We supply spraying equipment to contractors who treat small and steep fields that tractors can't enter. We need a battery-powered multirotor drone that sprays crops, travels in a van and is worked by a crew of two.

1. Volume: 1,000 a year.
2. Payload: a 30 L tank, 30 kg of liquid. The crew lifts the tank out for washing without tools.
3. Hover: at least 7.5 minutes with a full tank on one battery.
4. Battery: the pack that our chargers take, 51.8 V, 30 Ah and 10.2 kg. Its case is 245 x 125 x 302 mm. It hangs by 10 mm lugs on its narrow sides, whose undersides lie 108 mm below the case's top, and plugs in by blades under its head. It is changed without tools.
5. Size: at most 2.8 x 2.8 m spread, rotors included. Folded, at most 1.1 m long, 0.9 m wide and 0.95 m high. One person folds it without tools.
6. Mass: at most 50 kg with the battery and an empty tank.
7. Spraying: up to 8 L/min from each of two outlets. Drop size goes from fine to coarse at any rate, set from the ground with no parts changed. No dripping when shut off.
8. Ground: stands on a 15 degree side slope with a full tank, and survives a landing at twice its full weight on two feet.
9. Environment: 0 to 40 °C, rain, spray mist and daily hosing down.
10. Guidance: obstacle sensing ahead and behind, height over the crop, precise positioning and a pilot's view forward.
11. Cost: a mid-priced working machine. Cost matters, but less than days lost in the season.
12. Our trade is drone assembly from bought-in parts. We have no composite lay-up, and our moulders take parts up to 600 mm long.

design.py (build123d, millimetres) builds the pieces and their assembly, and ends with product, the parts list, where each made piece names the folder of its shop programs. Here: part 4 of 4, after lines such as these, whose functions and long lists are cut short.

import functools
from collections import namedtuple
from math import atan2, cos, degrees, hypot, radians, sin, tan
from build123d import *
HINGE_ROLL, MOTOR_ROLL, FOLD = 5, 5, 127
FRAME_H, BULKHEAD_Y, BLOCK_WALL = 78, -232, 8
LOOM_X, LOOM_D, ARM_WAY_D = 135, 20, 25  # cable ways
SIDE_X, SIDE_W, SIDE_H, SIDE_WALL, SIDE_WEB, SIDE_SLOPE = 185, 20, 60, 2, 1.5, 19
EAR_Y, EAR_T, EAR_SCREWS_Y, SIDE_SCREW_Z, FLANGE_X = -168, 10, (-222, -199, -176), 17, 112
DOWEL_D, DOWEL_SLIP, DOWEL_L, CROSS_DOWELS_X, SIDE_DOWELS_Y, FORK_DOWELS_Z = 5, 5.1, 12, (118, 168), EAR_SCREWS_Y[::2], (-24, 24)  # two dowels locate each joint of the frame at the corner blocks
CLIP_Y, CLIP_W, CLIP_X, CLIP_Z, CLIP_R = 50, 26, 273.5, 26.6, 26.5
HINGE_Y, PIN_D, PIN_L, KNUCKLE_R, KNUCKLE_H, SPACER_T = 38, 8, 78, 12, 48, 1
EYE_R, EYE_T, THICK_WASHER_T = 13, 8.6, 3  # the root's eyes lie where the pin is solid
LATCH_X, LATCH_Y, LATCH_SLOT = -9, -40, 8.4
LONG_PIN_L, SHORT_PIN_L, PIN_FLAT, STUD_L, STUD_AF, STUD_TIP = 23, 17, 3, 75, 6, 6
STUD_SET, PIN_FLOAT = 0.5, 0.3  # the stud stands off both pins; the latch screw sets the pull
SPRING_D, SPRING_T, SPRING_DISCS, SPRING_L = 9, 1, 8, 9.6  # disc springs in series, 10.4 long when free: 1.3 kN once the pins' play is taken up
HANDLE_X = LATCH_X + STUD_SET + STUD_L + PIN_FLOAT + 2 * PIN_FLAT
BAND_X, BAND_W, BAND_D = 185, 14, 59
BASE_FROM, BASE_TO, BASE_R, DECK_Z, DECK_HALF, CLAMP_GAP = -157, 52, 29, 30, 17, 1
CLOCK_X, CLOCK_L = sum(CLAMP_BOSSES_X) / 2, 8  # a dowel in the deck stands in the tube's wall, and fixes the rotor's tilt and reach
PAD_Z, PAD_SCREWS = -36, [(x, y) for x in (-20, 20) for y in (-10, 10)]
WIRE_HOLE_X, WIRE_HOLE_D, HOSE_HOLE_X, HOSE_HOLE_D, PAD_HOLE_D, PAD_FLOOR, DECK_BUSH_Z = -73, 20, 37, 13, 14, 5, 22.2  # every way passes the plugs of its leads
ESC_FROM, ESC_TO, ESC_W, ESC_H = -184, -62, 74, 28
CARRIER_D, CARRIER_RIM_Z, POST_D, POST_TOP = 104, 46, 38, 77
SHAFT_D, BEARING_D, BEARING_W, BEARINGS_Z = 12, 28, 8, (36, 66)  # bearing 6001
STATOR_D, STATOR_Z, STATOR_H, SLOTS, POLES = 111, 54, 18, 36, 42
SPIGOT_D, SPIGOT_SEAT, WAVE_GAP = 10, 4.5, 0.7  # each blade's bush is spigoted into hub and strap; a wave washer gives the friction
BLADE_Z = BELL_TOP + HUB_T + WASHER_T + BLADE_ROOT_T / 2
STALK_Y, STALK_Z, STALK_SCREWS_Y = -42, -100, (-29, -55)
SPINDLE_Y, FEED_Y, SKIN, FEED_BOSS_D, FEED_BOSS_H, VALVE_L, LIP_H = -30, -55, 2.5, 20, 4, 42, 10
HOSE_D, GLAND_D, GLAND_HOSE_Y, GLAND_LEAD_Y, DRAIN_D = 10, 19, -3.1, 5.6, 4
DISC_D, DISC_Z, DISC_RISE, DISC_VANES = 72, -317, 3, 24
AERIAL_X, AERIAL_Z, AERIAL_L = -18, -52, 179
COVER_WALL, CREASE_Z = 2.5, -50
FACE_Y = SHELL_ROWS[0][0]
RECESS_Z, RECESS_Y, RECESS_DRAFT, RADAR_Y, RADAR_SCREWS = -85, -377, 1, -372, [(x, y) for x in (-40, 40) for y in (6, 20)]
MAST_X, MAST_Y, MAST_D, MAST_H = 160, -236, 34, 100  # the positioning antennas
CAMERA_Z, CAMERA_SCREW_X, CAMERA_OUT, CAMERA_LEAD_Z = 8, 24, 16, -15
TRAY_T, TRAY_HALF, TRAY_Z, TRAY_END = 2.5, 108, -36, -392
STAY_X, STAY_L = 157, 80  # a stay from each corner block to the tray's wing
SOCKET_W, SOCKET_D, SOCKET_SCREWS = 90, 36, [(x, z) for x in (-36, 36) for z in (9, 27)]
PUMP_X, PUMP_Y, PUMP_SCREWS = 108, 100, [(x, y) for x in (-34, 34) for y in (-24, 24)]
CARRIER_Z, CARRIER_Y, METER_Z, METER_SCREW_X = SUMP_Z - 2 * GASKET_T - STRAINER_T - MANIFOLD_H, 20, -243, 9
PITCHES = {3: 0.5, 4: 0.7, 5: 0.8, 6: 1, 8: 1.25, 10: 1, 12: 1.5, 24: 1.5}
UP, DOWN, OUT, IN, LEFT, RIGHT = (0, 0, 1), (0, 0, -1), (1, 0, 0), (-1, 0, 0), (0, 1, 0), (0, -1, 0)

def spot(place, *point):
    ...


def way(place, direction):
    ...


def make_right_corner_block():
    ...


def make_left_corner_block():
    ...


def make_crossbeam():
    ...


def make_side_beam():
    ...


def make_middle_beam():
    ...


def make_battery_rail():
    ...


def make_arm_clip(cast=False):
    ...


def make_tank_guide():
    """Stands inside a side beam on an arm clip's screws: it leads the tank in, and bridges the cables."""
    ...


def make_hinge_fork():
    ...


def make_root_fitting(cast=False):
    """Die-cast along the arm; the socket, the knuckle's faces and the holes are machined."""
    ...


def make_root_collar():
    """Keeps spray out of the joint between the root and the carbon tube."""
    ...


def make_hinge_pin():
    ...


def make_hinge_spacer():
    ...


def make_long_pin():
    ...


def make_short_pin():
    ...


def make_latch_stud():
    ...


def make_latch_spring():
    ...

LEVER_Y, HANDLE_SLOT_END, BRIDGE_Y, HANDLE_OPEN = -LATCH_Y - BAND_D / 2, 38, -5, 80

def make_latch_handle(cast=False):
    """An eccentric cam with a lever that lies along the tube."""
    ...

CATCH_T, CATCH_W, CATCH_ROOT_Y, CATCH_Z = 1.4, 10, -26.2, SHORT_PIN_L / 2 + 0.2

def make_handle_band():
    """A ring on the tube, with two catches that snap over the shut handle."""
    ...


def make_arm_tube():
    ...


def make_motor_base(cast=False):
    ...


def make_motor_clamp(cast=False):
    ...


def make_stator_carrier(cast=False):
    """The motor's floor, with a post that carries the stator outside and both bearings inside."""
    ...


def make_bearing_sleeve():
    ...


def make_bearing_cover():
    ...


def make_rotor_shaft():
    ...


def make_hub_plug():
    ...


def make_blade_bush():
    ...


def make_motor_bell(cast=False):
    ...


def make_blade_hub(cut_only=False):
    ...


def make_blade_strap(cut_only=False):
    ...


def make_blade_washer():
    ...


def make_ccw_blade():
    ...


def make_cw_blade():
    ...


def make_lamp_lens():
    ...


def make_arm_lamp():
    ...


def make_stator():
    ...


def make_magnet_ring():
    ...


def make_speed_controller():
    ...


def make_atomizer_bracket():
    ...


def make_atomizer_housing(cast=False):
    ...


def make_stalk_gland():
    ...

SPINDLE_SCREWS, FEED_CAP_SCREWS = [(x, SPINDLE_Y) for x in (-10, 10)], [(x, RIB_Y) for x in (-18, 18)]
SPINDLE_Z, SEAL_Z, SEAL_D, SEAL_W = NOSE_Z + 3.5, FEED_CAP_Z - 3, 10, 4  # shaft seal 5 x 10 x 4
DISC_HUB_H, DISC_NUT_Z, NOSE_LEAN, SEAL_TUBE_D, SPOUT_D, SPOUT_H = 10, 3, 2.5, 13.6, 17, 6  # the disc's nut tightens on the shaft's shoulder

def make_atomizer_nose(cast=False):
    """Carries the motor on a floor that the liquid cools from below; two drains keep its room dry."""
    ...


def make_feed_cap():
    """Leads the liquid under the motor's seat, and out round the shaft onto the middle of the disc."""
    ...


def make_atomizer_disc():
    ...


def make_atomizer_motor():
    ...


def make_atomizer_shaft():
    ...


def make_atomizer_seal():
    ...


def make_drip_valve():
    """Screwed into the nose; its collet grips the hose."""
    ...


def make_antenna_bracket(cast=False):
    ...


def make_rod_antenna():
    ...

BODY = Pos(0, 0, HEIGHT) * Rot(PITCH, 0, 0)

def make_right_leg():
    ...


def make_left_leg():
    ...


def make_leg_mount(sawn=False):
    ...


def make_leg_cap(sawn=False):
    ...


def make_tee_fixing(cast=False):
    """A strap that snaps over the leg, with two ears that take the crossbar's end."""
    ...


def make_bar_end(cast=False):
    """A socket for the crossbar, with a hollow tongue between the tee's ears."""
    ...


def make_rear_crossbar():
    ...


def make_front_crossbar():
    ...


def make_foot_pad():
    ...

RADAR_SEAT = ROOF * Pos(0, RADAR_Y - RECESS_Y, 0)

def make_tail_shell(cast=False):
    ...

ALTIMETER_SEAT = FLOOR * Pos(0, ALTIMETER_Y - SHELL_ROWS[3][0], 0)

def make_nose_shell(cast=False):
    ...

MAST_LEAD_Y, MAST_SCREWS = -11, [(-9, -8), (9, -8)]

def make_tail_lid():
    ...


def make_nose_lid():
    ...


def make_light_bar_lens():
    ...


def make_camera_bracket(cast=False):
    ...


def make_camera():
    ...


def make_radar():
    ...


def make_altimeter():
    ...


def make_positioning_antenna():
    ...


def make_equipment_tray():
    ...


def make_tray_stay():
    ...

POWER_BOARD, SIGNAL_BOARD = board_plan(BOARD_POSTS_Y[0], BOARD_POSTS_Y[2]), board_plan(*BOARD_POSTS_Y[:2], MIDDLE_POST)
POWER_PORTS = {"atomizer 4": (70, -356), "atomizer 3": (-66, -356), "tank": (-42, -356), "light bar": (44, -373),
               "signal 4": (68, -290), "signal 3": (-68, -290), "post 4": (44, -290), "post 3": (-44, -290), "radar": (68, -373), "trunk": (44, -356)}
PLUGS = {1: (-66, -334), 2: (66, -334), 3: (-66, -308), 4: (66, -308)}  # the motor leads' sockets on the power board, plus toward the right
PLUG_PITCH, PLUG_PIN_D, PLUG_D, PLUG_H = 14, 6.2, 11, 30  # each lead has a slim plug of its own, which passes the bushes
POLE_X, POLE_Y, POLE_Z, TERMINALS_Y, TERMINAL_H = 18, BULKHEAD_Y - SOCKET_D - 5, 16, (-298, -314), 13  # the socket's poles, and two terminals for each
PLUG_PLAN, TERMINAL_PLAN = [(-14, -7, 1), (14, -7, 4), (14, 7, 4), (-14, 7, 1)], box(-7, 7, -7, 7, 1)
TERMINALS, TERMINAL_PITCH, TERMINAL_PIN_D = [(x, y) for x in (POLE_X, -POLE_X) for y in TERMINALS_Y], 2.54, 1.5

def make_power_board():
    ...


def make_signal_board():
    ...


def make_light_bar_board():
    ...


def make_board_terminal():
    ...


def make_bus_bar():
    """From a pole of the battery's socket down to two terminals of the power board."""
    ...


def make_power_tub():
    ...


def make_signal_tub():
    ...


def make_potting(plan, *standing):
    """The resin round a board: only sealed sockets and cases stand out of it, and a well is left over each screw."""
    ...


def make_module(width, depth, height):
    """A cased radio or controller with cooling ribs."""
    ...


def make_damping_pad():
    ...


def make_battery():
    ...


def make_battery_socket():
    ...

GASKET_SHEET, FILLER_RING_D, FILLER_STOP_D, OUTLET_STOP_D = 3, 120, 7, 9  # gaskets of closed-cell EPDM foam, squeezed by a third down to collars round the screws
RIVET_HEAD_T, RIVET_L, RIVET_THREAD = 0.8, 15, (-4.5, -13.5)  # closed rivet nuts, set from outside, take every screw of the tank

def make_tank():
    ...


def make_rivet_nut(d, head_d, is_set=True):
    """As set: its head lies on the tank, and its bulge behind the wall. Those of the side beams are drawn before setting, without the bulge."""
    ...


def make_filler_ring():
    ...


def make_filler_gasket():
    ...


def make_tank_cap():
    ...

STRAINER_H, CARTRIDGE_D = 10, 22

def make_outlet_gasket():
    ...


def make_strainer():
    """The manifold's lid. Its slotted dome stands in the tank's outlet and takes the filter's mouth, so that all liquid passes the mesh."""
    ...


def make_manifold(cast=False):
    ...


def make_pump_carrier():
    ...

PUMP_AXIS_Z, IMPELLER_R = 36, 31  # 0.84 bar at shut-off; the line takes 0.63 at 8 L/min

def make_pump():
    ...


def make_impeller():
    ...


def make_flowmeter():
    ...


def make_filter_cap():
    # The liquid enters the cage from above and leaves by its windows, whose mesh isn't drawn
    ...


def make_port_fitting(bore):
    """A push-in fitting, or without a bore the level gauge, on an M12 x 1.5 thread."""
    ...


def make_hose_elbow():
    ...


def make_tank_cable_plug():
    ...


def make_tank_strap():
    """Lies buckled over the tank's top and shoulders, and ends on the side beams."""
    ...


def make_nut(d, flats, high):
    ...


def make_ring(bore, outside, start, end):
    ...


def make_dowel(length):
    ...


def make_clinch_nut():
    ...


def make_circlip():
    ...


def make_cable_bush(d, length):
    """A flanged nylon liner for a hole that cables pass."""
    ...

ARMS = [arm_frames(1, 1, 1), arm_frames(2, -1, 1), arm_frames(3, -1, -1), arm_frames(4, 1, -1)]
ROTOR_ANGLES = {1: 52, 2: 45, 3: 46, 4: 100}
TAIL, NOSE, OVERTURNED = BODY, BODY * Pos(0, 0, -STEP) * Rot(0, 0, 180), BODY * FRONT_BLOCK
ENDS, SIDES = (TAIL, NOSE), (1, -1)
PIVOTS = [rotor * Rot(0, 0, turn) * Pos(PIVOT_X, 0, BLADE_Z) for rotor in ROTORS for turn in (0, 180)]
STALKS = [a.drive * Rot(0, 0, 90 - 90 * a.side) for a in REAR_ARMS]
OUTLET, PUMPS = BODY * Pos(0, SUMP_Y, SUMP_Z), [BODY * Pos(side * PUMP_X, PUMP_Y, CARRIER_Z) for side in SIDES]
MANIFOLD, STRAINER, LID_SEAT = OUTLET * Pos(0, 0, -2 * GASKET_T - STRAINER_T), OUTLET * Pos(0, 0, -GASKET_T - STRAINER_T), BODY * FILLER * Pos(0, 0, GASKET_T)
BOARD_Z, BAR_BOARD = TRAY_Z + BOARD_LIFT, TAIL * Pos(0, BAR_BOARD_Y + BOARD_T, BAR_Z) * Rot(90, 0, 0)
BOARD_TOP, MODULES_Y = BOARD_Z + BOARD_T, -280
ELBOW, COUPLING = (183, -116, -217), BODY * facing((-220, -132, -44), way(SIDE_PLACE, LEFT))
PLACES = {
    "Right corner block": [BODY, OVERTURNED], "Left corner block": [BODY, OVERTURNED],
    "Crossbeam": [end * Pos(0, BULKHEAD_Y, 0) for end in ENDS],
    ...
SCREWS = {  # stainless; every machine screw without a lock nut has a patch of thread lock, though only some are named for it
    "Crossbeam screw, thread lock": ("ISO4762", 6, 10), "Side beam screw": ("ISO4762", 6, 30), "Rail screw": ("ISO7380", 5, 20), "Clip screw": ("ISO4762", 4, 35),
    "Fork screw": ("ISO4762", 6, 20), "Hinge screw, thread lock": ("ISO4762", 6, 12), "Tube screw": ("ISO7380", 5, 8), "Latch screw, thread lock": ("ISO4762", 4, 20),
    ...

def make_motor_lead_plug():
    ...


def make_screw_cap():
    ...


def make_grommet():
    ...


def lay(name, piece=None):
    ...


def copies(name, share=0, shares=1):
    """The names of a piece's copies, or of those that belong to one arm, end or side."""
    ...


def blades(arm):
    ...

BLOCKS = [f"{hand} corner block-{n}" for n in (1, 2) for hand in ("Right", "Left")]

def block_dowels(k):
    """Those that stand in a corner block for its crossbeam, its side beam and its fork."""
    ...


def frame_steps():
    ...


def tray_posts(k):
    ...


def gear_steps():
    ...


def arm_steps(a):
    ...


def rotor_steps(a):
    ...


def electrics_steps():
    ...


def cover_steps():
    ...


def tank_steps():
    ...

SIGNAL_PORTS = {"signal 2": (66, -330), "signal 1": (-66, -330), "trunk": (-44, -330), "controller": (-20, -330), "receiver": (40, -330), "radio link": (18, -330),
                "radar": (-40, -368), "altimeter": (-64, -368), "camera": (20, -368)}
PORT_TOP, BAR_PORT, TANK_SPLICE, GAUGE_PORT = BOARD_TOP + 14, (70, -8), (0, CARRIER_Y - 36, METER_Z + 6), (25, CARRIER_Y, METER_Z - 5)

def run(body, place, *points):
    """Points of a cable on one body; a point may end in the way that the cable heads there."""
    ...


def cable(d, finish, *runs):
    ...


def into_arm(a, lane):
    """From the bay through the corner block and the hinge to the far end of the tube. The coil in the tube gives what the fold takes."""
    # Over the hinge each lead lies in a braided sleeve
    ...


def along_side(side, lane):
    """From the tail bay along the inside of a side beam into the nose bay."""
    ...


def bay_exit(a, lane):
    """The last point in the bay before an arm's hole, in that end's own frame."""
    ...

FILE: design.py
def arm_cables(a):
    n, s, arm = a.number, a.side, f"arm {a.number}"
    leads, end = [], TAIL if a.end < 0 else NOSE
    x, y = PLUGS[n]
    for lane, pin, colour in (("plus", 1, "red rubber"), ("minus", -1, "black rubber")):
        pole = x + pin * PLUG_PITCH / 2
        if a.end < 0:
            feed = run("frame", TAIL, (pole, y, BOARD_TOP + PLUG_H, UP), (pole + s * 20, y + 26 + 4 * pin, 28), bay_exit(a, lane))
        else:
            feed = (run("frame", TAIL, (pole, y, BOARD_TOP + PLUG_H, UP), (-s * (92 + 4 * pin), -318, 34 + 3 * pin), (-s * (130 + 4 * pin), -282, 16)) + along_side(-s, lane)
                    + run("frame", NOSE, (s * (112 + 4 * pin), -284 - 4 * pin, 14), (0, -296 - 4 * pin, 24 + 4 * s), (-s * 96, -262 + 4 * pin, 22), bay_exit(a, lane)))
        leads.append(cable(6, colour, feed, into_arm(a, lane), run(arm, a.drive, (WIRE_HOLE_X, 4 * pin * a.hand, DECK_Z, UP))))
    x, y = (POWER_PORTS if a.end < 0 else SIGNAL_PORTS)[f"signal {n}"]
    leads.append(cable(4, "grey rubber", run("frame", end, (x, y, PORT_TOP, UP), (x * 1.35, y + 16, 12), bay_exit(a, "signal")), into_arm(a, "signal"), run(arm, a.drive, *[(WIRE_HOLE_X - 5.5, 0, z, UP) for z in (DECK_BUSH_Z, DECK_Z)])))
    leads += [cable(5, "black rubber", run(arm, a.drive, (ESC_TO, y, 37, OUT), (-46, y, STATOR_Z - 4, UP))) for y in (-5.5, 0, 5.5)]
    leads.append(cable(2.5, "black rubber", run(arm, a.drive, *[(WIRE_HOLE_X + 6, 0, z, DOWN) for z in (DECK_Z, DECK_BUSH_Z)], (-45, 0, 10, OUT), (BASE_TO, 0, 6, OUT))))
    if a.end > 0:
        aerial = run("frame", NOSE, (50 - s * 10, MODULES_Y + 22, TRAY_Z + 12, LEFT), (50 - s * 30, -246, -4), bay_exit(a, "extra"))
        return [*leads, cable(2, "black rubber", aerial, into_arm(a, "extra"), run(arm, a.drive, (-30, 0, -4), (0, 0, PAD_Z + 4, DOWN), (-7, 0, PAD_Z - 3, IN), (AERIAL_X + 1, 0, AERIAL_Z + 10)))]
    stalk = STALKS[n - 3]
    x, y = POWER_PORTS[f"atomizer {n}"]
    leads.append(cable(5, "black rubber", run("frame", TAIL, (x, y, PORT_TOP, UP), (s * 98, -338, 14), (s * 108, -280, 34), bay_exit(a, "extra")), into_arm(a, "extra"),
                       run(arm, a.drive, (-32, 0, 0), (0, 0, PAD_Z + 4, DOWN)),
                       run(arm, stalk, (0, -12, -66), *[(0, STALK_Y + GLAND_LEAD_Y, STALK_Z + z, DOWN) for z in (6, -4)], (0, SPINDLE_Y - 3, -170), (0, SPINDLE_Y, SPINDLE_Z + 46, DOWN))))
    elbow = PLACES["Hose elbow"][4 - n]
    leads.append(cable(HOSE_D, "white plastic", run("frame", elbow, (0, 0, 22, UP)), run("frame", BODY, (s * 172, -140, -130), (s * 152, -214, -88), (s * 141, -246, -46)), into_arm(a, "hose"),
                       run(arm, a.drive, (-40, 0, 6), (8, 0, 8), (HOSE_HOLE_X, 0, -BASE_R + 4, DOWN)),
                       run(arm, stalk, (s * 31, -20, -50), (s * 11, -40, -62), *[(0, STALK_Y + GLAND_HOSE_Y, STALK_Z + z, DOWN) for z in (6, -4)], (0, FEED_Y, -200),
                           (0, FEED_Y, SPINDLE_Z + FEED_BOSS_H + VALVE_L, DOWN))))
    return leads


def body_cables():
    def port(name, ports=POWER_PORTS):
        return (*ports[name], PORT_TOP, UP)

    def lead(d, place, *points, finish="black rubber"):
        return cable(d, finish, run("frame", place, *points))

    leads = [cable(6, "grey rubber", run("frame", TAIL, port("trunk"), (70, -350, 18), (120, -310, 4), (LOOM_X - 2, -270, -4)), along_side(1, "trunk"),
                    run("frame", NOSE, (-118, -290, -2), (-72, -322, 8), (*SIGNAL_PORTS["trunk"], PORT_TOP, DOWN))),
              cable(3, "black rubber", run("frame", TAIL, port("light bar"), (50, -380, 30)), run("frame", BAR_BOARD, (*BAR_PORT, 0, UP))),
              cable(7, "black rubber", run("frame", TAIL, port("tank"), (-72, -346, 18), (-116, -312, 0), (-124, -262, -44), (-150, -205, -62), (-200, -196, -56)), run("frame", COUPLING, (0, 0, -22, UP))),
              cable(7, "black rubber", run("frame", COUPLING, (0, 0, 22, UP)), run("frame", BODY, (-204, -88, -88), (-168, -84, -122), (-138, -78, -196), (-60, -60, -222), (*TANK_SPLICE, LEFT))),
              lead(4, NOSE, port("controller", SIGNAL_PORTS), (-20, -316, 6), (-20, MODULES_Y - 14, TRAY_Z + 25, DOWN)),
              lead(4, NOSE, port("receiver", SIGNAL_PORTS), (40, -314, 2), (40, MODULES_Y - 12, TRAY_Z + 21, DOWN)),
              lead(3, NOSE, port("radio link", SIGNAL_PORTS), (23, -314, 2), (30, MODULES_Y - 12, TRAY_Z + 21, DOWN)),
              lead(4, NOSE, port("camera", SIGNAL_PORTS), (12, -380, -4), (0, -404, -10), (0, FACE_Y, CAMERA_LEAD_Z, RIGHT), (0, FACE_Y - CAMERA_OUT - 12, CAMERA_Z - 14)),
              cable(4, "black rubber", run("frame", NOSE, port("altimeter", SIGNAL_PORTS), (-92, -362, -2), (-116, -350, -34), (-70, -310, -62)), run("frame", NOSE * ALTIMETER_SEAT, (0, 0, 0, DOWN)))]
    for end, ports, side in ((TAIL, POWER_PORTS, 1), (NOSE, SIGNAL_PORTS, -1)):
        leads.append(cable(4, "black rubber", run("frame", end, port("radar", ports), (side * 92, -372, 2), (side * 118, -368, -34), (side * 60, -360, -54)), run("frame", end * RADAR_SEAT, (0, 14, 0, DOWN))))
    for side, n, pump, fitting, elbow in zip(SIDES, (4, 3), PUMPS, PLACES["Hose fitting"], PLACES["Hose elbow"]):
        post = (side * MAST_X, MAST_Y + MAST_LEAD_Y, FRAME_H / 2 + COVER_WALL, UP)
        leads += [lead(3, TAIL, port(f"post {n}"), (side * 64, -282, 8), (side * 138, -252, 24), post),
                  cable(12, "clear", run("frame", fitting, (0, 0, 21, UP)), run("frame", BODY, (side * 61, 222, -302, (side, 0, 0))), run("frame", pump, (0, 58, PUMP_AXIS_Z, RIGHT))),
                  cable(HOSE_D, "clear", run("frame", pump, (27, 0, 64, RIGHT)), run("frame", BODY, (side * PUMP_X + 27, 52, -258), (side * 42, CARRIER_Y - 12, METER_Z, (-side, 0, 0)))),
                  cable(HOSE_D, "white plastic", run("frame", BODY, (side * 20, CARRIER_Y - 44, METER_Z, RIGHT), (side * 80, -66, -236)), run("frame", elbow, (27, 0, 0, IN))),
                  cable(5, "black rubber", run("frame", BODY, (*TANK_SPLICE, RIGHT), (side * 32, -44, -258), (side * 130, -14, -254), (side * 166, 18, -268), (side * 140, 14, -292)),
                        run("frame", pump, (0, -56, PUMP_AXIS_Z, LEFT)))]
    return [*leads, cable(3, "black rubber", run("frame", PLACES["Level gauge"][0], (0, 0, 21, UP)), run("frame", BODY, (18, 58, -280), (*GAUGE_PORT, RIGHT)))]


if __name__ == "__main__":
    assembly = Compound(children=[
        *lay("Right corner block", make_right_corner_block()),  # Right corner block
        *lay("Left corner block", make_left_corner_block()),  # Left corner block
        *lay("Crossbeam", make_crossbeam()),  # Crossbeam
        *lay("Side beam", make_side_beam()),  # Side beam
        *lay("Middle beam", make_middle_beam()),  # Middle beam
        *lay("Battery rail", make_battery_rail()),  # Battery rail
        *lay("Arm clip", make_arm_clip()),  # Arm clip
        *lay("Frame dowel", make_dowel(DOWEL_L)),  # Frame dowel
        *lay("Beam dowel", make_dowel(EAR_T + SIDE_W)),  # Beam dowel
        *lay("Crossbeam screw, thread lock"),  # Crossbeam screw, thread lock
        *lay("Side beam screw"),  # Side beam screw
        *lay("Rail screw"),  # Rail screw
        *lay("Clip screw"),  # Clip screw
        *lay("Tank guide", make_tank_guide()),  # Tank guide
        *lay("Clip nut", make_nut(4, 7, 5)),  # Clip nut
        *lay("Loom bush", make_cable_bush(LOOM_D, 12)),  # Loom bush
        *lay("Hinge bush", make_cable_bush(ARM_WAY_D, 37)),  # Hinge bush
        *lay("Deck bush", make_cable_bush(WIRE_HOLE_D, 7)),  # Deck bush
        *lay("Pad bush", make_cable_bush(PAD_HOLE_D, 5)),  # Pad bush
        *lay("Hose bush", make_cable_bush(HOSE_HOLE_D, 5)),  # Hose bush
        *lay("Hinge fork", make_hinge_fork()),  # Hinge fork
        *lay("Root fitting", make_root_fitting()),  # Root fitting
        *lay("Arm tube", make_arm_tube()),  # Arm tube
        *lay("Fork screw"),  # Fork screw
        *lay("Hinge pin", make_hinge_pin()),  # Hinge pin
        *lay("Hinge washer", make_ring(6.4, 17, 0, THICK_WASHER_T)),  # Hinge washer
        *lay("Hinge screw, thread lock"),  # Hinge screw, thread lock
        *lay("Hinge spacer", make_hinge_spacer()),  # Hinge spacer
        *lay("Tube screw"),  # Tube screw
        *lay("Long pin", make_long_pin()),  # Long pin
        *lay("Latch stud", make_latch_stud()),  # Latch stud
        *lay("Short pin", make_short_pin()),  # Short pin
        *lay("Latch handle", make_latch_handle()),  # Latch handle
        *lay("Latch spring", make_latch_spring()),  # Latch spring
        *lay("Latch screw, thread lock"),  # Latch screw, thread lock
        *lay("Handle band", make_handle_band()),  # Handle band
        *lay("Root collar", make_root_collar()),  # Root collar
        *lay("Motor base", make_motor_base()),  # Motor base
        *lay("Motor clamp", make_motor_clamp()),  # Motor clamp
        *lay("Stator carrier", make_stator_carrier()),  # Stator carrier
        *lay("Stator", make_stator()),  # Stator
        *lay("Speed controller", make_speed_controller()),  # Speed controller
        *lay("Motor bell", make_motor_bell()),  # Motor bell
        *lay("Magnet ring", make_magnet_ring()),  # Magnet ring
        *lay("Rotor shaft", make_rotor_shaft()),  # Rotor shaft
        *lay("Bearing outer ring", make_ring(17.3, BEARING_D, 0, BEARING_W)),  # Bearing outer ring
        *lay("Bearing inner ring", make_ring(SHAFT_D, 17.1, 0, BEARING_W)),  # Bearing inner ring
        *lay("Bearing sleeve", make_bearing_sleeve()),  # Bearing sleeve
        *lay("Bearing cover", make_bearing_cover()),  # Bearing cover
        *lay("Shaft circlip", make_circlip()),  # Shaft circlip
        *lay("Clamp screw"),  # Clamp screw
        *lay("Drive dowel", make_dowel(CLOCK_L)),  # Drive dowel
        *lay("Motor screw, thread lock"),  # Motor screw, thread lock
        *lay("Controller screw"),  # Controller screw
        *lay("Lamp lens", make_lamp_lens()),  # Lamp lens
        *lay("Arm lamp", make_arm_lamp()),  # Arm lamp
        *lay("Blade hub", make_blade_hub()),  # Blade hub
        *lay("Blade strap", make_blade_strap()),  # Blade strap
        *lay("Hub plug", make_hub_plug()),  # Hub plug
        *lay("Hub screw, thread lock"),  # Hub screw, thread lock
        *lay("Blade bush", make_blade_bush()),  # Blade bush
        *lay("Blade washer", make_blade_washer()),  # Blade washer
        *lay("Blade wave washer", make_ring(17, 28, 0, WAVE_GAP)),  # Blade wave washer
        *lay("Strap washer", make_ring(6.4, 17, 0, THICK_WASHER_T)),  # Strap washer
        *lay("Blade screw, thread lock"),  # Blade screw, thread lock
        *lay("CCW blade", make_ccw_blade()),  # CCW blade
        *lay("CW blade", make_cw_blade()),  # CW blade
        *lay("Bracket screw"),  # Bracket screw
        *lay("Antenna bracket", make_antenna_bracket()),  # Antenna bracket
        *lay("Rod antenna", make_rod_antenna()),  # Rod antenna
        *lay("Atomizer bracket", make_atomizer_bracket()),  # Atomizer bracket
        *lay("Atomizer housing", make_atomizer_housing()),  # Atomizer housing
        *lay("Atomizer nose", make_atomizer_nose()),  # Atomizer nose
        *lay("Feed cap", make_feed_cap()),  # Feed cap
        *lay("Feed cap screw"),  # Feed cap screw
        *lay("Atomizer motor", make_atomizer_motor()),  # Atomizer motor
        *lay("Atomizer shaft", make_atomizer_shaft()),  # Atomizer shaft
        *lay("Atomizer seal", make_atomizer_seal()),  # Atomizer seal
        *lay("Atomizer disc", make_atomizer_disc()),  # Atomizer disc
        *lay("Disc nut", make_nut(4, 7, 2.2)),  # Disc nut
        *lay("Drip valve", make_drip_valve()),  # Drip valve
        *lay("Nose screw"),  # Nose screw
        *lay("Atomizer motor screw"),  # Atomizer motor screw
        *lay("Housing screw"),  # Housing screw
        *lay("Stalk gland", make_stalk_gland()),  # Stalk gland
        *lay("Right leg", make_right_leg()),  # Right leg
        *lay("Left leg", make_left_leg()),  # Left leg
        *lay("Leg mount", make_leg_mount()),  # Leg mount
        *lay("Leg cap", make_leg_cap()),  # Leg cap
        *lay("Mount screw"),  # Mount screw
        *lay("Leg cap screw"),  # Leg cap screw
        *lay("Tee fixing", make_tee_fixing()),  # Tee fixing
        *lay("Bar end", make_bar_end()),  # Bar end
        *lay("Tee screw"),  # Tee screw
        *lay("Tee insert", make_ring(4, 5, -4, 0)),  # Tee insert
        *lay("Rear crossbar", make_rear_crossbar()),  # Rear crossbar
        *lay("Front crossbar", make_front_crossbar()),  # Front crossbar
        *lay("Foot pad", make_foot_pad()),  # Foot pad
        *lay("Equipment tray", make_equipment_tray()),  # Equipment tray
        *lay("Tray nut", make_clinch_nut()),  # Tray nut
        *lay("Tray screw"),  # Tray screw
        *lay("Tray stay", make_tray_stay()),  # Tray stay
        *lay("Stay screw"),  # Stay screw
        *lay("Board post", make_ring(3, 4.2, 0, 8)),  # Board post
        *lay("Board screw"),  # Board screw
        *lay("Power board", make_power_board()),  # Power board
        *lay("Signal board", make_signal_board()),  # Signal board
        *lay("Motor lead plug", make_motor_lead_plug()),  # Motor lead plug
        *lay("Board terminal", make_board_terminal()),  # Board terminal
        *lay("Power tub", make_power_tub()),  # Power tub
        *lay("Signal tub", make_signal_tub()),  # Signal tub
        *lay("Power potting", make_potting(POWER_BOARD, (PLUG_PLAN, PLUGS.values()), (TERMINAL_PLAN, TERMINALS))),  # Power potting
        *lay("Signal potting", make_potting(SIGNAL_BOARD)),  # Signal potting
        *lay("Bus bar", make_bus_bar()),  # Bus bar
        *lay("Bus screw"),  # Bus screw
        *lay("Bus screw cap", make_screw_cap()),  # Bus screw cap
        *lay("Damping pad", make_damping_pad()),  # Damping pad
        *lay("Flight controller", make_module(76, 48, 22)),  # Flight controller
        *lay("Receiver", make_module(56, 44, 18)),  # Receiver
        *lay("Battery", make_battery()),  # Battery
        *lay("Battery socket", make_battery_socket()),  # Battery socket
        *lay("Socket screw"),  # Socket screw
        *lay("Tail shell", make_tail_shell()),  # Tail shell
        *lay("Tail lid", make_tail_lid()),  # Tail lid
        *lay("Nose shell", make_nose_shell()),  # Nose shell
        *lay("Nose lid", make_nose_lid()),  # Nose lid
        *lay("Shell screw"),  # Shell screw
        *lay("Lid screw"),  # Lid screw
        *lay("Lid corner screw"),  # Lid corner screw
        *lay("Positioning antenna", make_positioning_antenna()),  # Positioning antenna
        *lay("Antenna screw"),  # Antenna screw
        *lay("Light bar lens", make_light_bar_lens()),  # Light bar lens
        *lay("Light bar board", make_light_bar_board()),  # Light bar board
        *lay("Light bar screw"),  # Light bar screw
        *lay("Radar", make_radar()),  # Radar
        *lay("Altimeter", make_altimeter()),  # Altimeter
        *lay("Radar screw"),  # Radar screw
        *lay("Camera bracket", make_camera_bracket()),  # Camera bracket
        *lay("Camera", make_camera()),  # Camera
        *lay("Camera bracket screw"),  # Camera bracket screw
        *lay("Camera bracket nut", make_nut(3, 5.5, 2.4)),  # Camera bracket nut
        *lay("Camera screw"),  # Camera screw
        *lay("Camera nut", make_nut(4, 7, 5)),  # Camera nut
        *lay("Camera grommet", make_grommet()),  # Camera grommet
        *lay("Tank", make_tank()),  # Tank
        *lay("Filler ring", make_filler_ring()),  # Filler ring
        *lay("Tank cap", make_tank_cap()),  # Tank cap
        *lay("Pump carrier", make_pump_carrier()),  # Pump carrier
        *lay("Filler gasket", make_filler_gasket()),  # Filler gasket
        *lay("Filler washer", make_ring(3.2, 7, 0, 0.5)),  # Filler washer
        *lay("Filler screw"),  # Filler screw
        *lay("Filler nut", make_rivet_nut(3, FILLER_STOP_D)),  # Filler nut
        *lay("Strainer", make_strainer()),  # Strainer
        *lay("Outlet nut", make_rivet_nut(4, OUTLET_STOP_D)),  # Outlet nut
        *lay("Outlet gasket", make_outlet_gasket()),  # Outlet gasket
        *lay("Manifold", make_manifold()),  # Manifold
        *lay("Outlet screw"),  # Outlet screw
        *lay("Filter cap", make_filter_cap()),  # Filter cap
        *lay("Hose fitting", make_port_fitting(8)),  # Hose fitting
        *lay("Level gauge", make_port_fitting(0)),  # Level gauge
        *lay("Pump", make_pump()),  # Pump
        *lay("Impeller", make_impeller()),  # Impeller
        *lay("Pump screw"),  # Pump screw
        *lay("Flowmeter", make_flowmeter()),  # Flowmeter
        *lay("Flowmeter screw"),  # Flowmeter screw
        *lay("Hose elbow", make_hose_elbow()),  # Hose elbow
        *lay("Tank cable plug", make_tank_cable_plug()),  # Tank cable plug
        *lay("Tank strap", make_tank_strap()),  # Tank strap
        *lay("Tank strap nut", make_rivet_nut(4, OUTLET_STOP_D, is_set=False)),  # Tank strap nut
        *lay("Tank strap screw"),  # Tank strap screw
    ])

    def made(name, material, finish, **more):
        return {name: {"folder": name.lower().replace(" ", "_"), "material": material, "finish": finish, **more}}

    def bought(name, what, finish="black plastic", material="ABS", **more):
        return {name: {"bought": what, "finish": finish, "material": material, **more}}

    def thread(d, start, end, male=False, pitch=None):
        return {"male": male, "d": d, "pitch": pitch or PITCHES[d], "from": list(start), "to": list(end)}

    BLACK, NYLON, GREY, GREEN = "#232528 paint", "#1f2123 plastic", "#6f6c6b plastic", "#2f7259 plastic"
    PROFILE, CASTING, FILLED, STEEL, HARD = "aluminium 6061-T6", "aluminium A380", "PA6-GF30", "stainless steel 303", "stainless steel 420"
    BEARING = "BEARING 6001"  # clearance C3, sealed on both sides; balls and seals are left out
    SPINDLE = "sealed brushless motor 28 x 46, cooled through its flange, with potted sensorless driver, 52 V 500 W peak, 20000 rpm"
    MOTOR = "frameless outrunner motor, stator 111 x 18, 36 slots, 42 magnets, 95 rpm/V, 52 V 6000 W peak, sensorless"
    PUMP, LID = "impeller pump with brushless motor and driver, 52 V 30 W, 8 L/min", "tank lid 120 with breather and screw-on ring"
    pieces = {}
    for entry in (
            *[made(name, PROFILE, BLACK) for name in ("Right corner block", "Left corner block", "Crossbeam", "Side beam", "Middle beam", "Battery rail", "Hinge fork", "Blade hub", "Blade strap",
                                                      "Right leg", "Left leg", "Leg mount", "Leg cap", "Rear crossbar", "Front crossbar")],
            *[made(name, PROFILE, "aluminium") for name in ("Bearing sleeve", "Bearing cover")],
            *[made(name, CASTING, BLACK) for name in ("Root fitting", "Latch handle", "Motor base", "Motor clamp", "Stator carrier", "Motor bell", "Atomizer nose")],
            *[made(name, FILLED, NYLON) for name in ("Arm clip", "Handle band", "CCW blade", "CW blade", "Atomizer bracket", "Atomizer housing", "Antenna bracket",
                                                     "Tee fixing", "Bar end", "Camera bracket", "Tank guide")],
            *[made(name, "PP-GF30", NYLON) for name in ("Strainer", "Manifold", "Feed cap")],
            *[made(name, HARD, "stainless steel") for name in ("Hinge pin", "Short pin", "Rotor shaft")], made("Blade bush", STEEL, "stainless steel"),
            made("Long pin", HARD, "stainless steel", threads=[thread(4, (PIN_FLAT, 0, 0), (-PIN_D / 2, 0, 0))]),
            made("Latch stud", HARD, "stainless steel", threads=[thread(4, (0, 0, -1.5), (0, 0, -STUD_TIP), True)]),
            *[made(name, "acetal (POM)", NYLON) for name in ("Hinge spacer", "Blade washer", "Hub plug", "Atomizer disc")],
            *[made(name, "aluminium 5052-H32", BLACK) for name in ("Equipment tray", "Pump carrier")],
            *[made(name, "FR4", "green plastic") for name in ("Power board", "Signal board", "Light bar board")],
            made("Tail shell", "PC-ABS", GREY), made("Nose shell", "PC-ABS", GREY), made("Tail lid", "PC-ABS", GREEN), made("Nose lid", "PC-ABS", GREEN),
            made("Power tub", "PC-ABS", NYLON), made("Signal tub", "PC-ABS", NYLON), made("Bus bar", "copper", BLACK),
            made("Light bar lens", "PC", "#a8ffd0 plastic"), made("Lamp lens", "PC", "#f4eef0 plastic"), made("Tank", "HDPE", "#e8ebe8 plastic"),
            *[made(name, "rubber EPDM", "black rubber") for name in ("Foot pad", "Root collar")],
            *[made(name, "foam", "black rubber") for name in ("Outlet gasket", "Filler gasket")],  # closed-cell EPDM, drawn unsqueezed
            {name: {"bought": f"{standard} {'M' * (standard != 'TAPPING')}{d}x{length}", "finish": "stainless steel"} for name, (standard, d, length) in SCREWS.items()},
            {f"{name} nut": {"bought": what, "finish": "stainless steel"} for name, what in (
                ("Clip", "ISO10511 M4"), ("Camera", "ISO10511 M4"), ("Camera bracket", "ISO4032 M3"), ("Disc", "ISO4035 M4"))},
            {name: {"bought": what} for name, what in (
                ("Tray nut", "CLINCH M4"), ("Board post", "STANDOFF M3x8"), ("Tee insert", "INSERT M4x4"),
                ("Filler washer", "NYLON M3"), ("Bearing outer ring", BEARING), ("Bearing inner ring", BEARING))},
            bought("Shaft circlip", "circlip DIN 471, 12 x 1", "blackened steel", "spring steel", flexible=True),
            {f"{name} dowel": {"bought": f"ISO2338 {DOWEL_D}x{length}", "finish": "stainless steel"} for name, length in (("Frame", DOWEL_L), ("Beam", EAR_T + SIDE_W), ("Drive", CLOCK_L))},
            *[bought(f"{name} washer", "thick washer DIN 7349, 6.4 x 17 x 3", "stainless steel", "stainless steel 304") for name in ("Hinge", "Strap")],
            bought("Blade wave washer", "wave spring washer 17 x 28 x 0.35, free height 1.4, 130 N/mm", "stainless steel", "stainless spring steel 301", grams=1.1),
            bought("Latch spring", "disc spring stack, eight conical washers DIN 6796 4.3 x 9 x 1 in series, free length 10.4, 1900 N/mm", "stainless steel", "stainless spring steel 301"),
            *[bought(f"{name} bush", f"nylon cable bush, grommet for a {d} mm hole", material="PA6") for name, d in (("Loom", LOOM_D), ("Hinge", ARM_WAY_D), ("Deck", WIRE_HOLE_D), ("Pad", PAD_HOLE_D), ("Hose", HOSE_HOLE_D))],
            bought("Arm tube", "carbon fibre tube 50 x 46 x 565", "#3b3e43 plastic", "carbon fibre", grams=265),  # comes cut and cross-drilled
            bought("Stator", MOTOR, "copper", "electrical steel M270-35A", grams=720),
            bought("Magnet ring", MOTOR, BLACK, "mild steel S235", grams=250),
            bought("Speed controller", "brushless speed controller 14S, 80 A lasting, 150 A peak, CAN, potted in a finned case", BLACK, PROFILE, grams=260),
            bought("Arm lamp", "LED lamp module 45, 12 V 1 W", "white plastic", grams=8),
            bought("Atomizer motor", SPINDLE, "aluminium", PROFILE, grams=110, threads=[thread(3, (x, 0, 0), (x, 0, 5)) for x, _ in SPINDLE_SCREWS]),
            bought("Atomizer shaft", SPINDLE, "stainless steel", STEEL, grams=7, threads=[thread(4, (0, 0, 0), (0, 0, DISC_NUT_Z), True)]),
            bought("Atomizer seal", "radial shaft seal 5 x 10 x 4", "black rubber", "rubber FKM"),
            bought("Drip valve", "anti-drip check valve, opens at 0.15 bar, M10 x 1 with seal, push-in for 10 mm hose", material="PP", grams=12, threads=[thread(10, (0, 0, 0), (0, 0, -7), True)]),
            bought("Stalk gland", "split sealing insert 19, grommet with holes of 10 and 5", "black rubber", "rubber EPDM"),
            bought("Rod antenna", "rod antenna 2.4 GHz on an M6 stud", grams=35, threads=[thread(6, (0, 0, 0), (0, 0, 9), True)]),
            bought("Positioning antenna", "RTK positioning antenna with CAN receiver, 12 V 1 W", GREEN, grams=70, threads=[thread(3, (x, y, 0), (x, y, 7)) for x, y in MAST_SCREWS]),
            bought("Radar", "obstacle radar 24 GHz, CAN, 12 V 3 W", "#4f595b plastic", grams=220, threads=[thread(4, (x, y, 0), (x, y, -8)) for x, y in RADAR_SCREWS]),
            bought("Altimeter", "height radar 24 GHz, CAN, 12 V 2 W", grams=80, threads=[thread(4, (x, 0, 0), (x, 0, -8)) for x in (-24, 24)]),
            bought("Camera", "pilot's camera with two lamps, 12 V 4 W", grams=95),
            bought("Flight controller", "flight controller with inertial unit and barometer, in a sealed case, CAN, 5 V 3 W", BLACK, PROFILE, grams=110),
            bought("Receiver", "radio receiver and video link 2.4 GHz, in a sealed case, 12 V 4 W", BLACK, PROFILE, grams=70),
            bought("Tray stay", "hexagon standoff M5 x 80, male and female", "aluminium", PROFILE, threads=[thread(5, (0, 0, 0), (0, 0, -8), True), thread(5, (0, 0, STAY_L), (0, 0, STAY_L - 10))]),
            bought("Damping pad", "self-adhesive damping foam pad 50 x 36 x 3", "black rubber", "foam", grams=2),
            bought("Motor lead plug", "sealed two-pole board socket with two keyed single plugs, 6 mm contacts, 100 A lasting, 150 A peak", "yellow plastic", "PA6", grams=24),
            bought("Board terminal", "board terminal M8, 250 A", "brass", "brass C360", threads=[thread(8, (0, 0, TERMINAL_H), (0, 0, TERMINAL_H - 11))]),
            bought("Bus screw cap", "insulating cap for an M8 screw's head", "black rubber", "silicone"),
            *[bought(f"{board} potting", "clear polyurethane potting resin", "clear", "resin") for board in ("Power", "Signal")],
            bought("Camera grommet", "split grommet for a 14 mm hole and a 4 mm lead", "black rubber", "rubber EPDM"),
            bought("Battery", "lithium polymer battery 14S in a hard case, 51.8 V 30 Ah, with switch, fuse, thermistor and protection", "#6c716d plastic", grams=10200),
            bought("Battery socket", "battery blade socket with two 300 A blades a pole", material="PBT-GF30", grams=260,
                   threads=[*[thread(4, (x, BULKHEAD_Y, z), (x, BULKHEAD_Y - 9, z)) for x, z in SOCKET_SCREWS], *[thread(8, (x, POLE_Y, POLE_Z), (x, POLE_Y + 11, POLE_Z)) for x in (-POLE_X, POLE_X)]]),
            bought("Filler ring", LID, material="PP", grams=45, threads=[thread(92, (0, 0, 8), (0, 0, 26), True, 4)]),
            *[bought(f"{name} nut", f"closed-end blind rivet nut M{d}, knurled, with seal", "stainless steel", "stainless steel 316", threads=[thread(d, *[(0, 0, z) for z in RIVET_THREAD])])
              for name, d in (("Filler", 3), ("Outlet", 4), ("Tank strap", 4))],
            bought("Tank cap", "screw cap 120 with breather", material="PP", grams=90, threads=[thread(92, (0, 0, 8), (0, 0, 26), False, 4)]),
            bought("Filter cap", "suction filter cap M24 x 1.5 with mesh cartridge 22 x 34 and seals", material="PP", grams=40, threads=[thread(24, (0, 0, 0), (0, 0, 5), True)]),
            bought("Hose fitting", "push-in fitting for 12 mm hose, M12 x 1.5, with seal", material="PP", grams=8, threads=[thread(12, (0, 0, 0), (0, 0, -6), True)]),
            bought("Level gauge", "liquid level sensor M12 x 1.5, 5 V", material="PP", grams=15, threads=[thread(12, (0, 0, 0), (0, 0, -6), True)]),
            bought("Pump", PUMP, material="PP", grams=480, threads=[thread(4, (x, y, 0), (x, y, 7)) for x, y in PUMP_SCREWS]), bought("Impeller", PUMP, material="PP", grams=70),
            bought("Flowmeter", "two-channel flowmeter, CAN, 52 V 1 W, with a port that feeds and reads a level sensor", "#4f595b plastic", "PP", grams=130, threads=[thread(4, (x, 0, 0), (x, -8, 0)) for x in (-METER_SCREW_X, METER_SCREW_X)]),
            bought("Hose elbow", "push-in elbow plug for 10 mm hose, with bleed screw", material="PP", grams=14),
            bought("Tank strap", "nylon webbing strap 25 x 2 with a hand buckle, and an eyelet for M4 at each end", material="PA6", grams=70),
            bought("Tank cable plug", "sealed cable plug and socket, 4 poles, 10 A", "#3f3f9c plastic", "PA6", grams=30)):
        pieces |= entry

    bodies, joints, stops, drives, joins, limbs, followers, springs = {"frame": []}, [], [], [], [], [], [], []
    STUD_OPEN, STUD_SWING, CATCH_OPEN, JAW_OPEN, BLADE_SWING = 14, 25, 3.5, 9, [-122.5, 122.5]  # a blade ends its swing on the hub's screws and plug
    PARKED = (80, 100, -86)  # the hub's angle to the tube and the two blades' angles, for folding

    def hinge(name, on, moves, place, at, axis=UP, **more):
        joints.append({"name": name, "type": "hinge", "on": on, "moves": moves, "at": spot(place, *at), "axis": way(place, axis), **more})

    def limb(name, of, corners, at, axis, most):
        """A jaw or catch that is bent aside, and springs back."""
        piece, _, number = of.rpartition("-")
        place = PLACES[piece][int(number) - 1]
        limbs.append({"name": name, "of": of, "box": corners, "at": spot(place, *at), "axis": way(place, axis), "range": [0, most]})

    def unsnapped(a):
        return {f"catch {a.number}{letter}": CATCH_OPEN for letter in "ab"}

    def readied(a):
        """The latch let go and the blades laid along the tube."""
        n, (hub, first, second) = a.number, PARKED
        return {f"handle {n}": HANDLE_OPEN - 3, f"stud {n}": STUD_OPEN, f"rotor {n}": hub + a.hand * ROTOR_ANGLES[n], f"blade {n}a": first, f"blade {n}b": second}

    for a in ARMS:
        n = a.number

        def own(*names):
            return [copy for name in names for copy in copies(name, n - 1, 4)]

        def pair(*names):
            return [f"{name}-{(n - 1) % 2 + 1}" for name in names]

        arm, rotor, clip = f"arm {n}", f"rotor {n}", f"Arm clip-{(3, 4, 2, 1)[n - 1]}"
        bodies[arm] = own("Root fitting", "Arm tube", "Tube screw", "Handle band", "Root collar", "Motor base", "Motor clamp", "Clamp screw", "Drive dowel", "Motor screw, thread lock", "Speed controller", "Controller screw",
                          "Stator carrier", "Stator", "Bearing outer ring", "Bearing sleeve", "Bearing cover", "Lamp lens", "Arm lamp", "Bracket screw", "Deck bush", "Pad bush")
        bodies[rotor] = own("Motor bell", "Magnet ring", "Rotor shaft", "Bearing inner ring", "Shaft circlip", "Blade hub", "Hub screw, thread lock", "Blade bush", "Blade washer", "Blade strap",
                            "Hub plug", "Blade wave washer", "Strap washer", "Blade screw, thread lock")
        bodies |= {f"stud {n}": own("Long pin", "Latch stud", "Latch spring", "Latch screw, thread lock"), f"pull {n}": own("Short pin"), f"handle {n}": own("Latch handle")}
        below = ARMS[4 - n]
        first = readied(below) | {f"fold {below.number}": FOLD} if a.end < 0 else {}
        # The latch holds the arm when it is spread; folded, it is snapped into its clip.
        hinge(f"fold {n}", "frame", arm, a.fork, (0, HINGE_Y, 0), range=[0, FOLD], after=first | readied(a) | {f"jaw {n}": JAW_OPEN}, holds_by=own("Latch handle", "Root fitting"))
        hinge(f"stud {n}", "frame", f"stud {n}", a.fork, (LATCH_X, LATCH_Y, 0), DOWN, range=[0, STUD_SWING], after={f"handle {n}": HANDLE_OPEN - 3}, holds_by="hand")
        joints.append({"name": f"pull {n}", "type": "slide", "on": f"stud {n}", "moves": f"pull {n}", "at": spot(a.fork, HANDLE_X, LATCH_Y, 0), "axis": way(a.fork, OUT),
                       "range": [-PIN_FLOAT, SPRING_L - SPRING_DISCS * SPRING_T]})
        springs.append({"copy": f"Latch spring-{n}", **{end: [f"{body} {n}", spot(PLACES["Latch spring"][n - 1], 0, 0, z)] for end, body, z in (("from", "pull", 0), ("to", "stud", SPRING_L))}})
        followers.append({"joint": f"pull {n}", "between": own("Latch handle", "Root fitting"), "toward": -1})
        hinge(f"handle {n}", f"pull {n}", f"handle {n}", a.fork, (HANDLE_X, LATCH_Y, 0), DOWN, range=[0, HANDLE_OPEN], after=unsnapped(a), holds_by=own("Latch handle", "Root fitting"))
        limb(f"jaw {n}", clip, [[CLIP_X - 45, -CLIP_W, 30], [CLIP_X + 45, CLIP_W, 70]], (244.7, 0, 32), RIGHT, JAW_OPEN)
        for end, letter in zip(SIDES, "ab"):
            low, high = sorted((end * (CATCH_Z - 1.5), end * (CATCH_Z + 3)))
            limb(f"catch {n}{letter}", f"Handle band-{n}", [[-BAND_W, -45, low], [BAND_W, CATCH_ROOT_Y - 0.1, high]], (0, CATCH_ROOT_Y, end * (CATCH_Z + CATCH_T / 2)), (-end, 0, 0), CATCH_OPEN)
        hinge(rotor, arm, rotor, a.drive, (0, 0, BLADE_Z), (0, 0, -a.hand))
        stops += [{"joint": f"fold {n}", "at": 0, "between": own("Root fitting", "Hinge fork")}, {"joint": f"fold {n}", "at": FOLD, "between": [*own("Arm tube"), clip]},
                  {"joint": f"handle {n}", "at": 0, "between": own("Latch handle", "Handle band")}, {"joint": f"handle {n}", "at": HANDLE_OPEN, "between": own("Latch handle", "Latch stud")},
                  {"joint": f"stud {n}", "at": 0, "between": own("Latch stud", "Hinge fork")}, {"joint": f"pull {n}", "at": -PIN_FLOAT, "between": own("Short pin", "Latch stud")}]
        drives.append({"joint": rotor, "by": own("Stator", "Magnet ring"), "rated": 8, "peak": 15, "speed": 24000})
        for k, blade in enumerate(blades(a)):
            name = f"blade {n}{'ab'[k]}"
            bodies[name] = [blade]
            hinge(name, rotor, name, PIVOTS[2 * n - 2 + k], (0, 0, 0), (0, 0, -a.hand), range=BLADE_SWING, holds_by=[own("Blade washer")[2 * k + 1], blade])
        # Magnet ring and shaft are pressed, and the stator is bonded, with retaining compound; the lens is set in silicone; all cable bushes snap into their holes
        joins += [[*own(one, other), how] for one, other, how in (
            ("Root fitting", "Arm tube", "glue"), ("Handle band", "Arm tube", "glue"), ("Root collar", "Arm tube", "press"), ("Motor base", "Arm tube", "clamp"), ("Motor clamp", "Arm tube", "clamp"), ("Lamp lens", "Motor base", "glue"),
            ("Arm lamp", "Lamp lens", "glue"), ("Stator", "Stator carrier", "glue"), ("Drive dowel", "Motor base", "press"), ("Magnet ring", "Motor bell", "press"), ("Rotor shaft", "Motor bell", "press"),
            ("Hinge bush", "Hinge fork", "press"), ("Deck bush", "Motor base", "press"), ("Pad bush", "Motor clamp", "press"))]
        joins += [[ring, *own(seat), "press"] for name, seat in (("Bearing outer ring", "Stator carrier"), ("Bearing inner ring", "Rotor shaft")) for ring in own(name)]
        if a.end > 0:
            bodies[arm] += pair("Antenna bracket", "Rod antenna")
            continue
        disc = f"disc {n}"
        bodies[arm] += pair("Atomizer bracket", "Atomizer housing", "Atomizer nose", "Feed cap", "Atomizer motor", "Atomizer seal", "Drip valve", "Stalk gland", "Hose bush")
        bodies[arm] += [copy for name in ("Atomizer motor screw", "Feed cap screw", "Housing screw", "Nose screw") for copy in copies(name, n - 3, 2)]
        bodies[disc] = pair("Atomizer shaft", "Atomizer disc", "Disc nut")
        hinge(disc, arm, disc, STALKS[n - 3], (0, SPINDLE_Y, DISC_Z), DOWN)  # the way that tightens its nut
        # The disc keeps its top speed up to 2.2 L/min; at 8 L/min it turns 5,500 rpm, for coarse drops.
        drives.append({"joint": disc, "by": pair("Atomizer motor", "Atomizer shaft"), "rated": 0.1, "peak": 0.19, "speed": 120000})
        joins += [[*pair("Atomizer seal", "Atomizer nose"), "press"], [*pair("Hose bush"), *own("Motor clamp"), "press"],
                  [*pair("Stalk gland", "Atomizer housing"), "press"]]  # the feed cap and the motor's screws are bedded in sealant
    for n, pump in enumerate(PUMPS, 1):
        bodies[f"impeller {n}"] = [f"Impeller-{n}"]
        hinge(f"pump {n}", "frame", f"impeller {n}", pump, (0, 0, PUMP_AXIS_Z), LEFT)
        drives.append({"joint": f"pump {n}", "by": [f"Pump-{n}", f"Impeller-{n}"], "rated": 0.055, "peak": 0.11, "speed": 24000})
    for n in range(1, 5):
        leg = "Right leg-1" if n < 3 else "Left leg-1"
        joins += [[f"{name}-{n}", leg, how] for name, how in (("Leg mount", "clamp"), ("Leg cap", "clamp"), ("Tee fixing", "clamp"), ("Tee fixing", "snap"), ("Foot pad", "press"))]
        # The brass inserts are melted in; of each motor lead plug only the lower half, its socket, is soldered to the board
        joins += [*[[dowel, BLOCKS[n - 1], "press"] for dowel in block_dowels(n - 1)], [f"Bar end-{n}", "Rear crossbar-1" if n % 2 else "Front crossbar-1", "glue"], [f"Tee insert-{n}", f"Tee fixing-{n}", "press"],
                  *[[f"{name}-{n}", "Power board-1", "solder"] for name in ("Motor lead plug", "Board terminal")], [f"Loom bush-{n}", f"Crossbeam-{(n + 1) // 2}", "press"]]
    for k, module in enumerate(("Flight controller-1", "Receiver-1")):
        joins += [[copy, f"Equipment tray-{k + 1}", "press"] for copy in copies("Tray nut", k, 2) + tray_posts(k)]
        joins += [[f"Damping pad-{k + 1}", other, "glue"] for other in ("Equipment tray-2", module)]
        joins += [["Battery-1", f"Battery rail-{k + 1}", "snap"]]  # it hangs on its lugs; its handle draws the latches back inside the case
        joins += [[f"Tank strap nut-{k + 1}", f"Side beam-{k + 1}", "crimp"]]
    # The hose elbows and the tank's plug are couplings that hang in their hoses and cable, and are joined to no piece
    joins += [["Tank-1", "Middle beam-1", "rests"], ["Tank-1", "Crossbeam-2", "rests"], ["Light bar lens-1", "Tail shell-1", "glue"]]
    joins += [*[[nut, "Tank-1", "crimp"] for nut in copies("Outlet nut") + copies("Filler nut")], ["Camera grommet-1", "Nose shell-1", "press"]]
    joins += [[f"{name} potting-1", f"{name} {other}-1", "glue"] for name in ("Power", "Signal") for other in ("tub", "board")]
    joins += [[cap, screw, "press"] for cap, screw in zip(copies("Bus screw cap"), copies("Bus screw"))]

    def spraying(turns):
        return {**{f"rotor {n}": 360 * turns for n in range(1, 5)}, **{name: 720 * turns for name in ("disc 3", "disc 4", "pump 1", "pump 2")}}

    unlatched = {name: value for a in ARMS for name, value in readied(a).items()}
    catches, jaws = {name: value for a in ARMS for name, value in unsnapped(a).items()}, {f"jaw {a.number}": JAW_OPEN for a in ARMS}
    product = {
        "name": "Agricultural spraying quadcopter drone, 30 L",
        "yearly": 1000,
        "pieces": pieces, "bodies": bodies, "joins": joins, "joints": joints, "stops": stops, "drives": drives, "limbs": limbs, "followers": followers, "springs": springs,
        "tools": [{"on": "Tank-1", "at": spot(BODY, 0, 90, -70), "payload_kg": 30}],
        "balances": True,
        "carries": [{"on": ["Tank-1"], "newtons": 300}],
        # Rails:
        #   51.8 V, 200 A in loaded hover, 480 A for seconds at full thrust: battery (its own switch, fuse and protection cut all drives) > blade socket, 600 A > two 60 mm2 bus bars
        #     > two 250 A terminals a pole > power board.
        #   12 V flight rail, 0.8 A: a converter of its own (36 to 160 V in) on the power board > trunk cable > signal board > receiver, and the 5 V converter.
        #   12 V service rail, 3.3 A: a second converter (36 to 160 V in) > a resetting fuse for each of light bar, radars, camera, positioning antennas and arm lamps.
        #     Through a diode on the signal board it also stands in for the flight rail.
        #   5 V, 0.6 A: converter on the signal board > flight controller.
        # Rotor motors 1 to 4: three phase wires from the speed controller beside each, which also feeds the arm's lamp. It has a red and a black 8 AWG lead
        #   from a 150 A socket on the power board (those of the front pair cross under the nose lid), and a CAN lead from the nearer board.
        # Atomizer motors: drivers built in; one four-core lead each (51.8 V behind a 12 A fuse, CAN) from the power board through the rear tubes.
        # Pumps: drivers built in; their leads are spliced at the flowmeter to the tank cable (51.8 V behind a 3 A fuse, CAN), which comes through the blue plug.
        # Level gauge: a lead to the flowmeter's 5 V sensor port.
        # Nose radar, height radar, camera, receiver, flight controller: one lead each from the signal board. Rod antennas: coaxial leads from the receiver through the front tubes.
        # The receiver has a second lead for its serial link to the flight controller. Sealed sockets are keyed by their pole count: 2 light bar, 3 radio link,
        #   4 supply, ground and one data pair, 6 trunk, 8 flight controller. Those with 51.8 V, for the atomizers and the tank, are round and take none of these plugs.
        # There are no brakes, encoders or fans, and the pilot's radio is the stop button.
        "cables": [*[lead for a in ARMS for lead in arm_cables(a)], *body_cables()],
        "order": [*frame_steps(), *electrics_steps(), *gear_steps(), *[step for a in ARMS for step in arm_steps(a)], *cover_steps(), *tank_steps(),
                  *[step for a in ARMS for step in rotor_steps(a)]],
        "show": [{"light": True, "seconds": 0.3}, {"move": spraying(4), "seconds": 3, "steady": True}, {"move": catches, "seconds": 0.1},
                 {"move": {name: value + 1440 * name.startswith("rotor") for name, value in unlatched.items() if not name.startswith(("stud", "blade"))}, "seconds": 0.6},
                 {"move": dict.fromkeys(catches, 0) | jaws | {name: value for name, value in unlatched.items() if name.startswith(("stud", "blade"))}, "seconds": 0.8},
                 {"move": {"fold 1": FOLD, "fold 2": FOLD}, "seconds": 1.1}, {"move": {"fold 3": FOLD, "fold 4": FOLD}, "seconds": 1.1}, {"move": dict.fromkeys(jaws, 0), "seconds": 0.1}],
        "spec": {"grams": 40000, "size": [None, None, 752], "volts": 51.8, "watts": 10400, "run_hours": 0.125, "use": "aircraft, outdoor, wet", "celsius": [0, 40], "rpm": 2700,
                 "loads": [{"on": f"Stator carrier-{a.number}", "newtons": 330, "way": way(a.drive, UP), "at": spot(a.drive, 0, 0, POST_TOP)} for a in ARMS[::2]],
                 "flows": [*[{"of": "water", "bar": 0.05, "in": spot(STRAINER, 0, 0, 2 * STRAINER_H), "out": spot(fitting, 0, 0, 18), "bore": 7} for fitting in PLACES["Hose fitting"]],
                           *[{"of": "water", "bar": 0.5, "in": spot(stalk, 0, FEED_Y, SPINDLE_Z + VALVE_L), "out": spot(stalk, SPOUT_D / 2 - 1.5, SPINDLE_Y, SEAL_Z - 2), "bore": 6} for stalk in STALKS]]},
    }
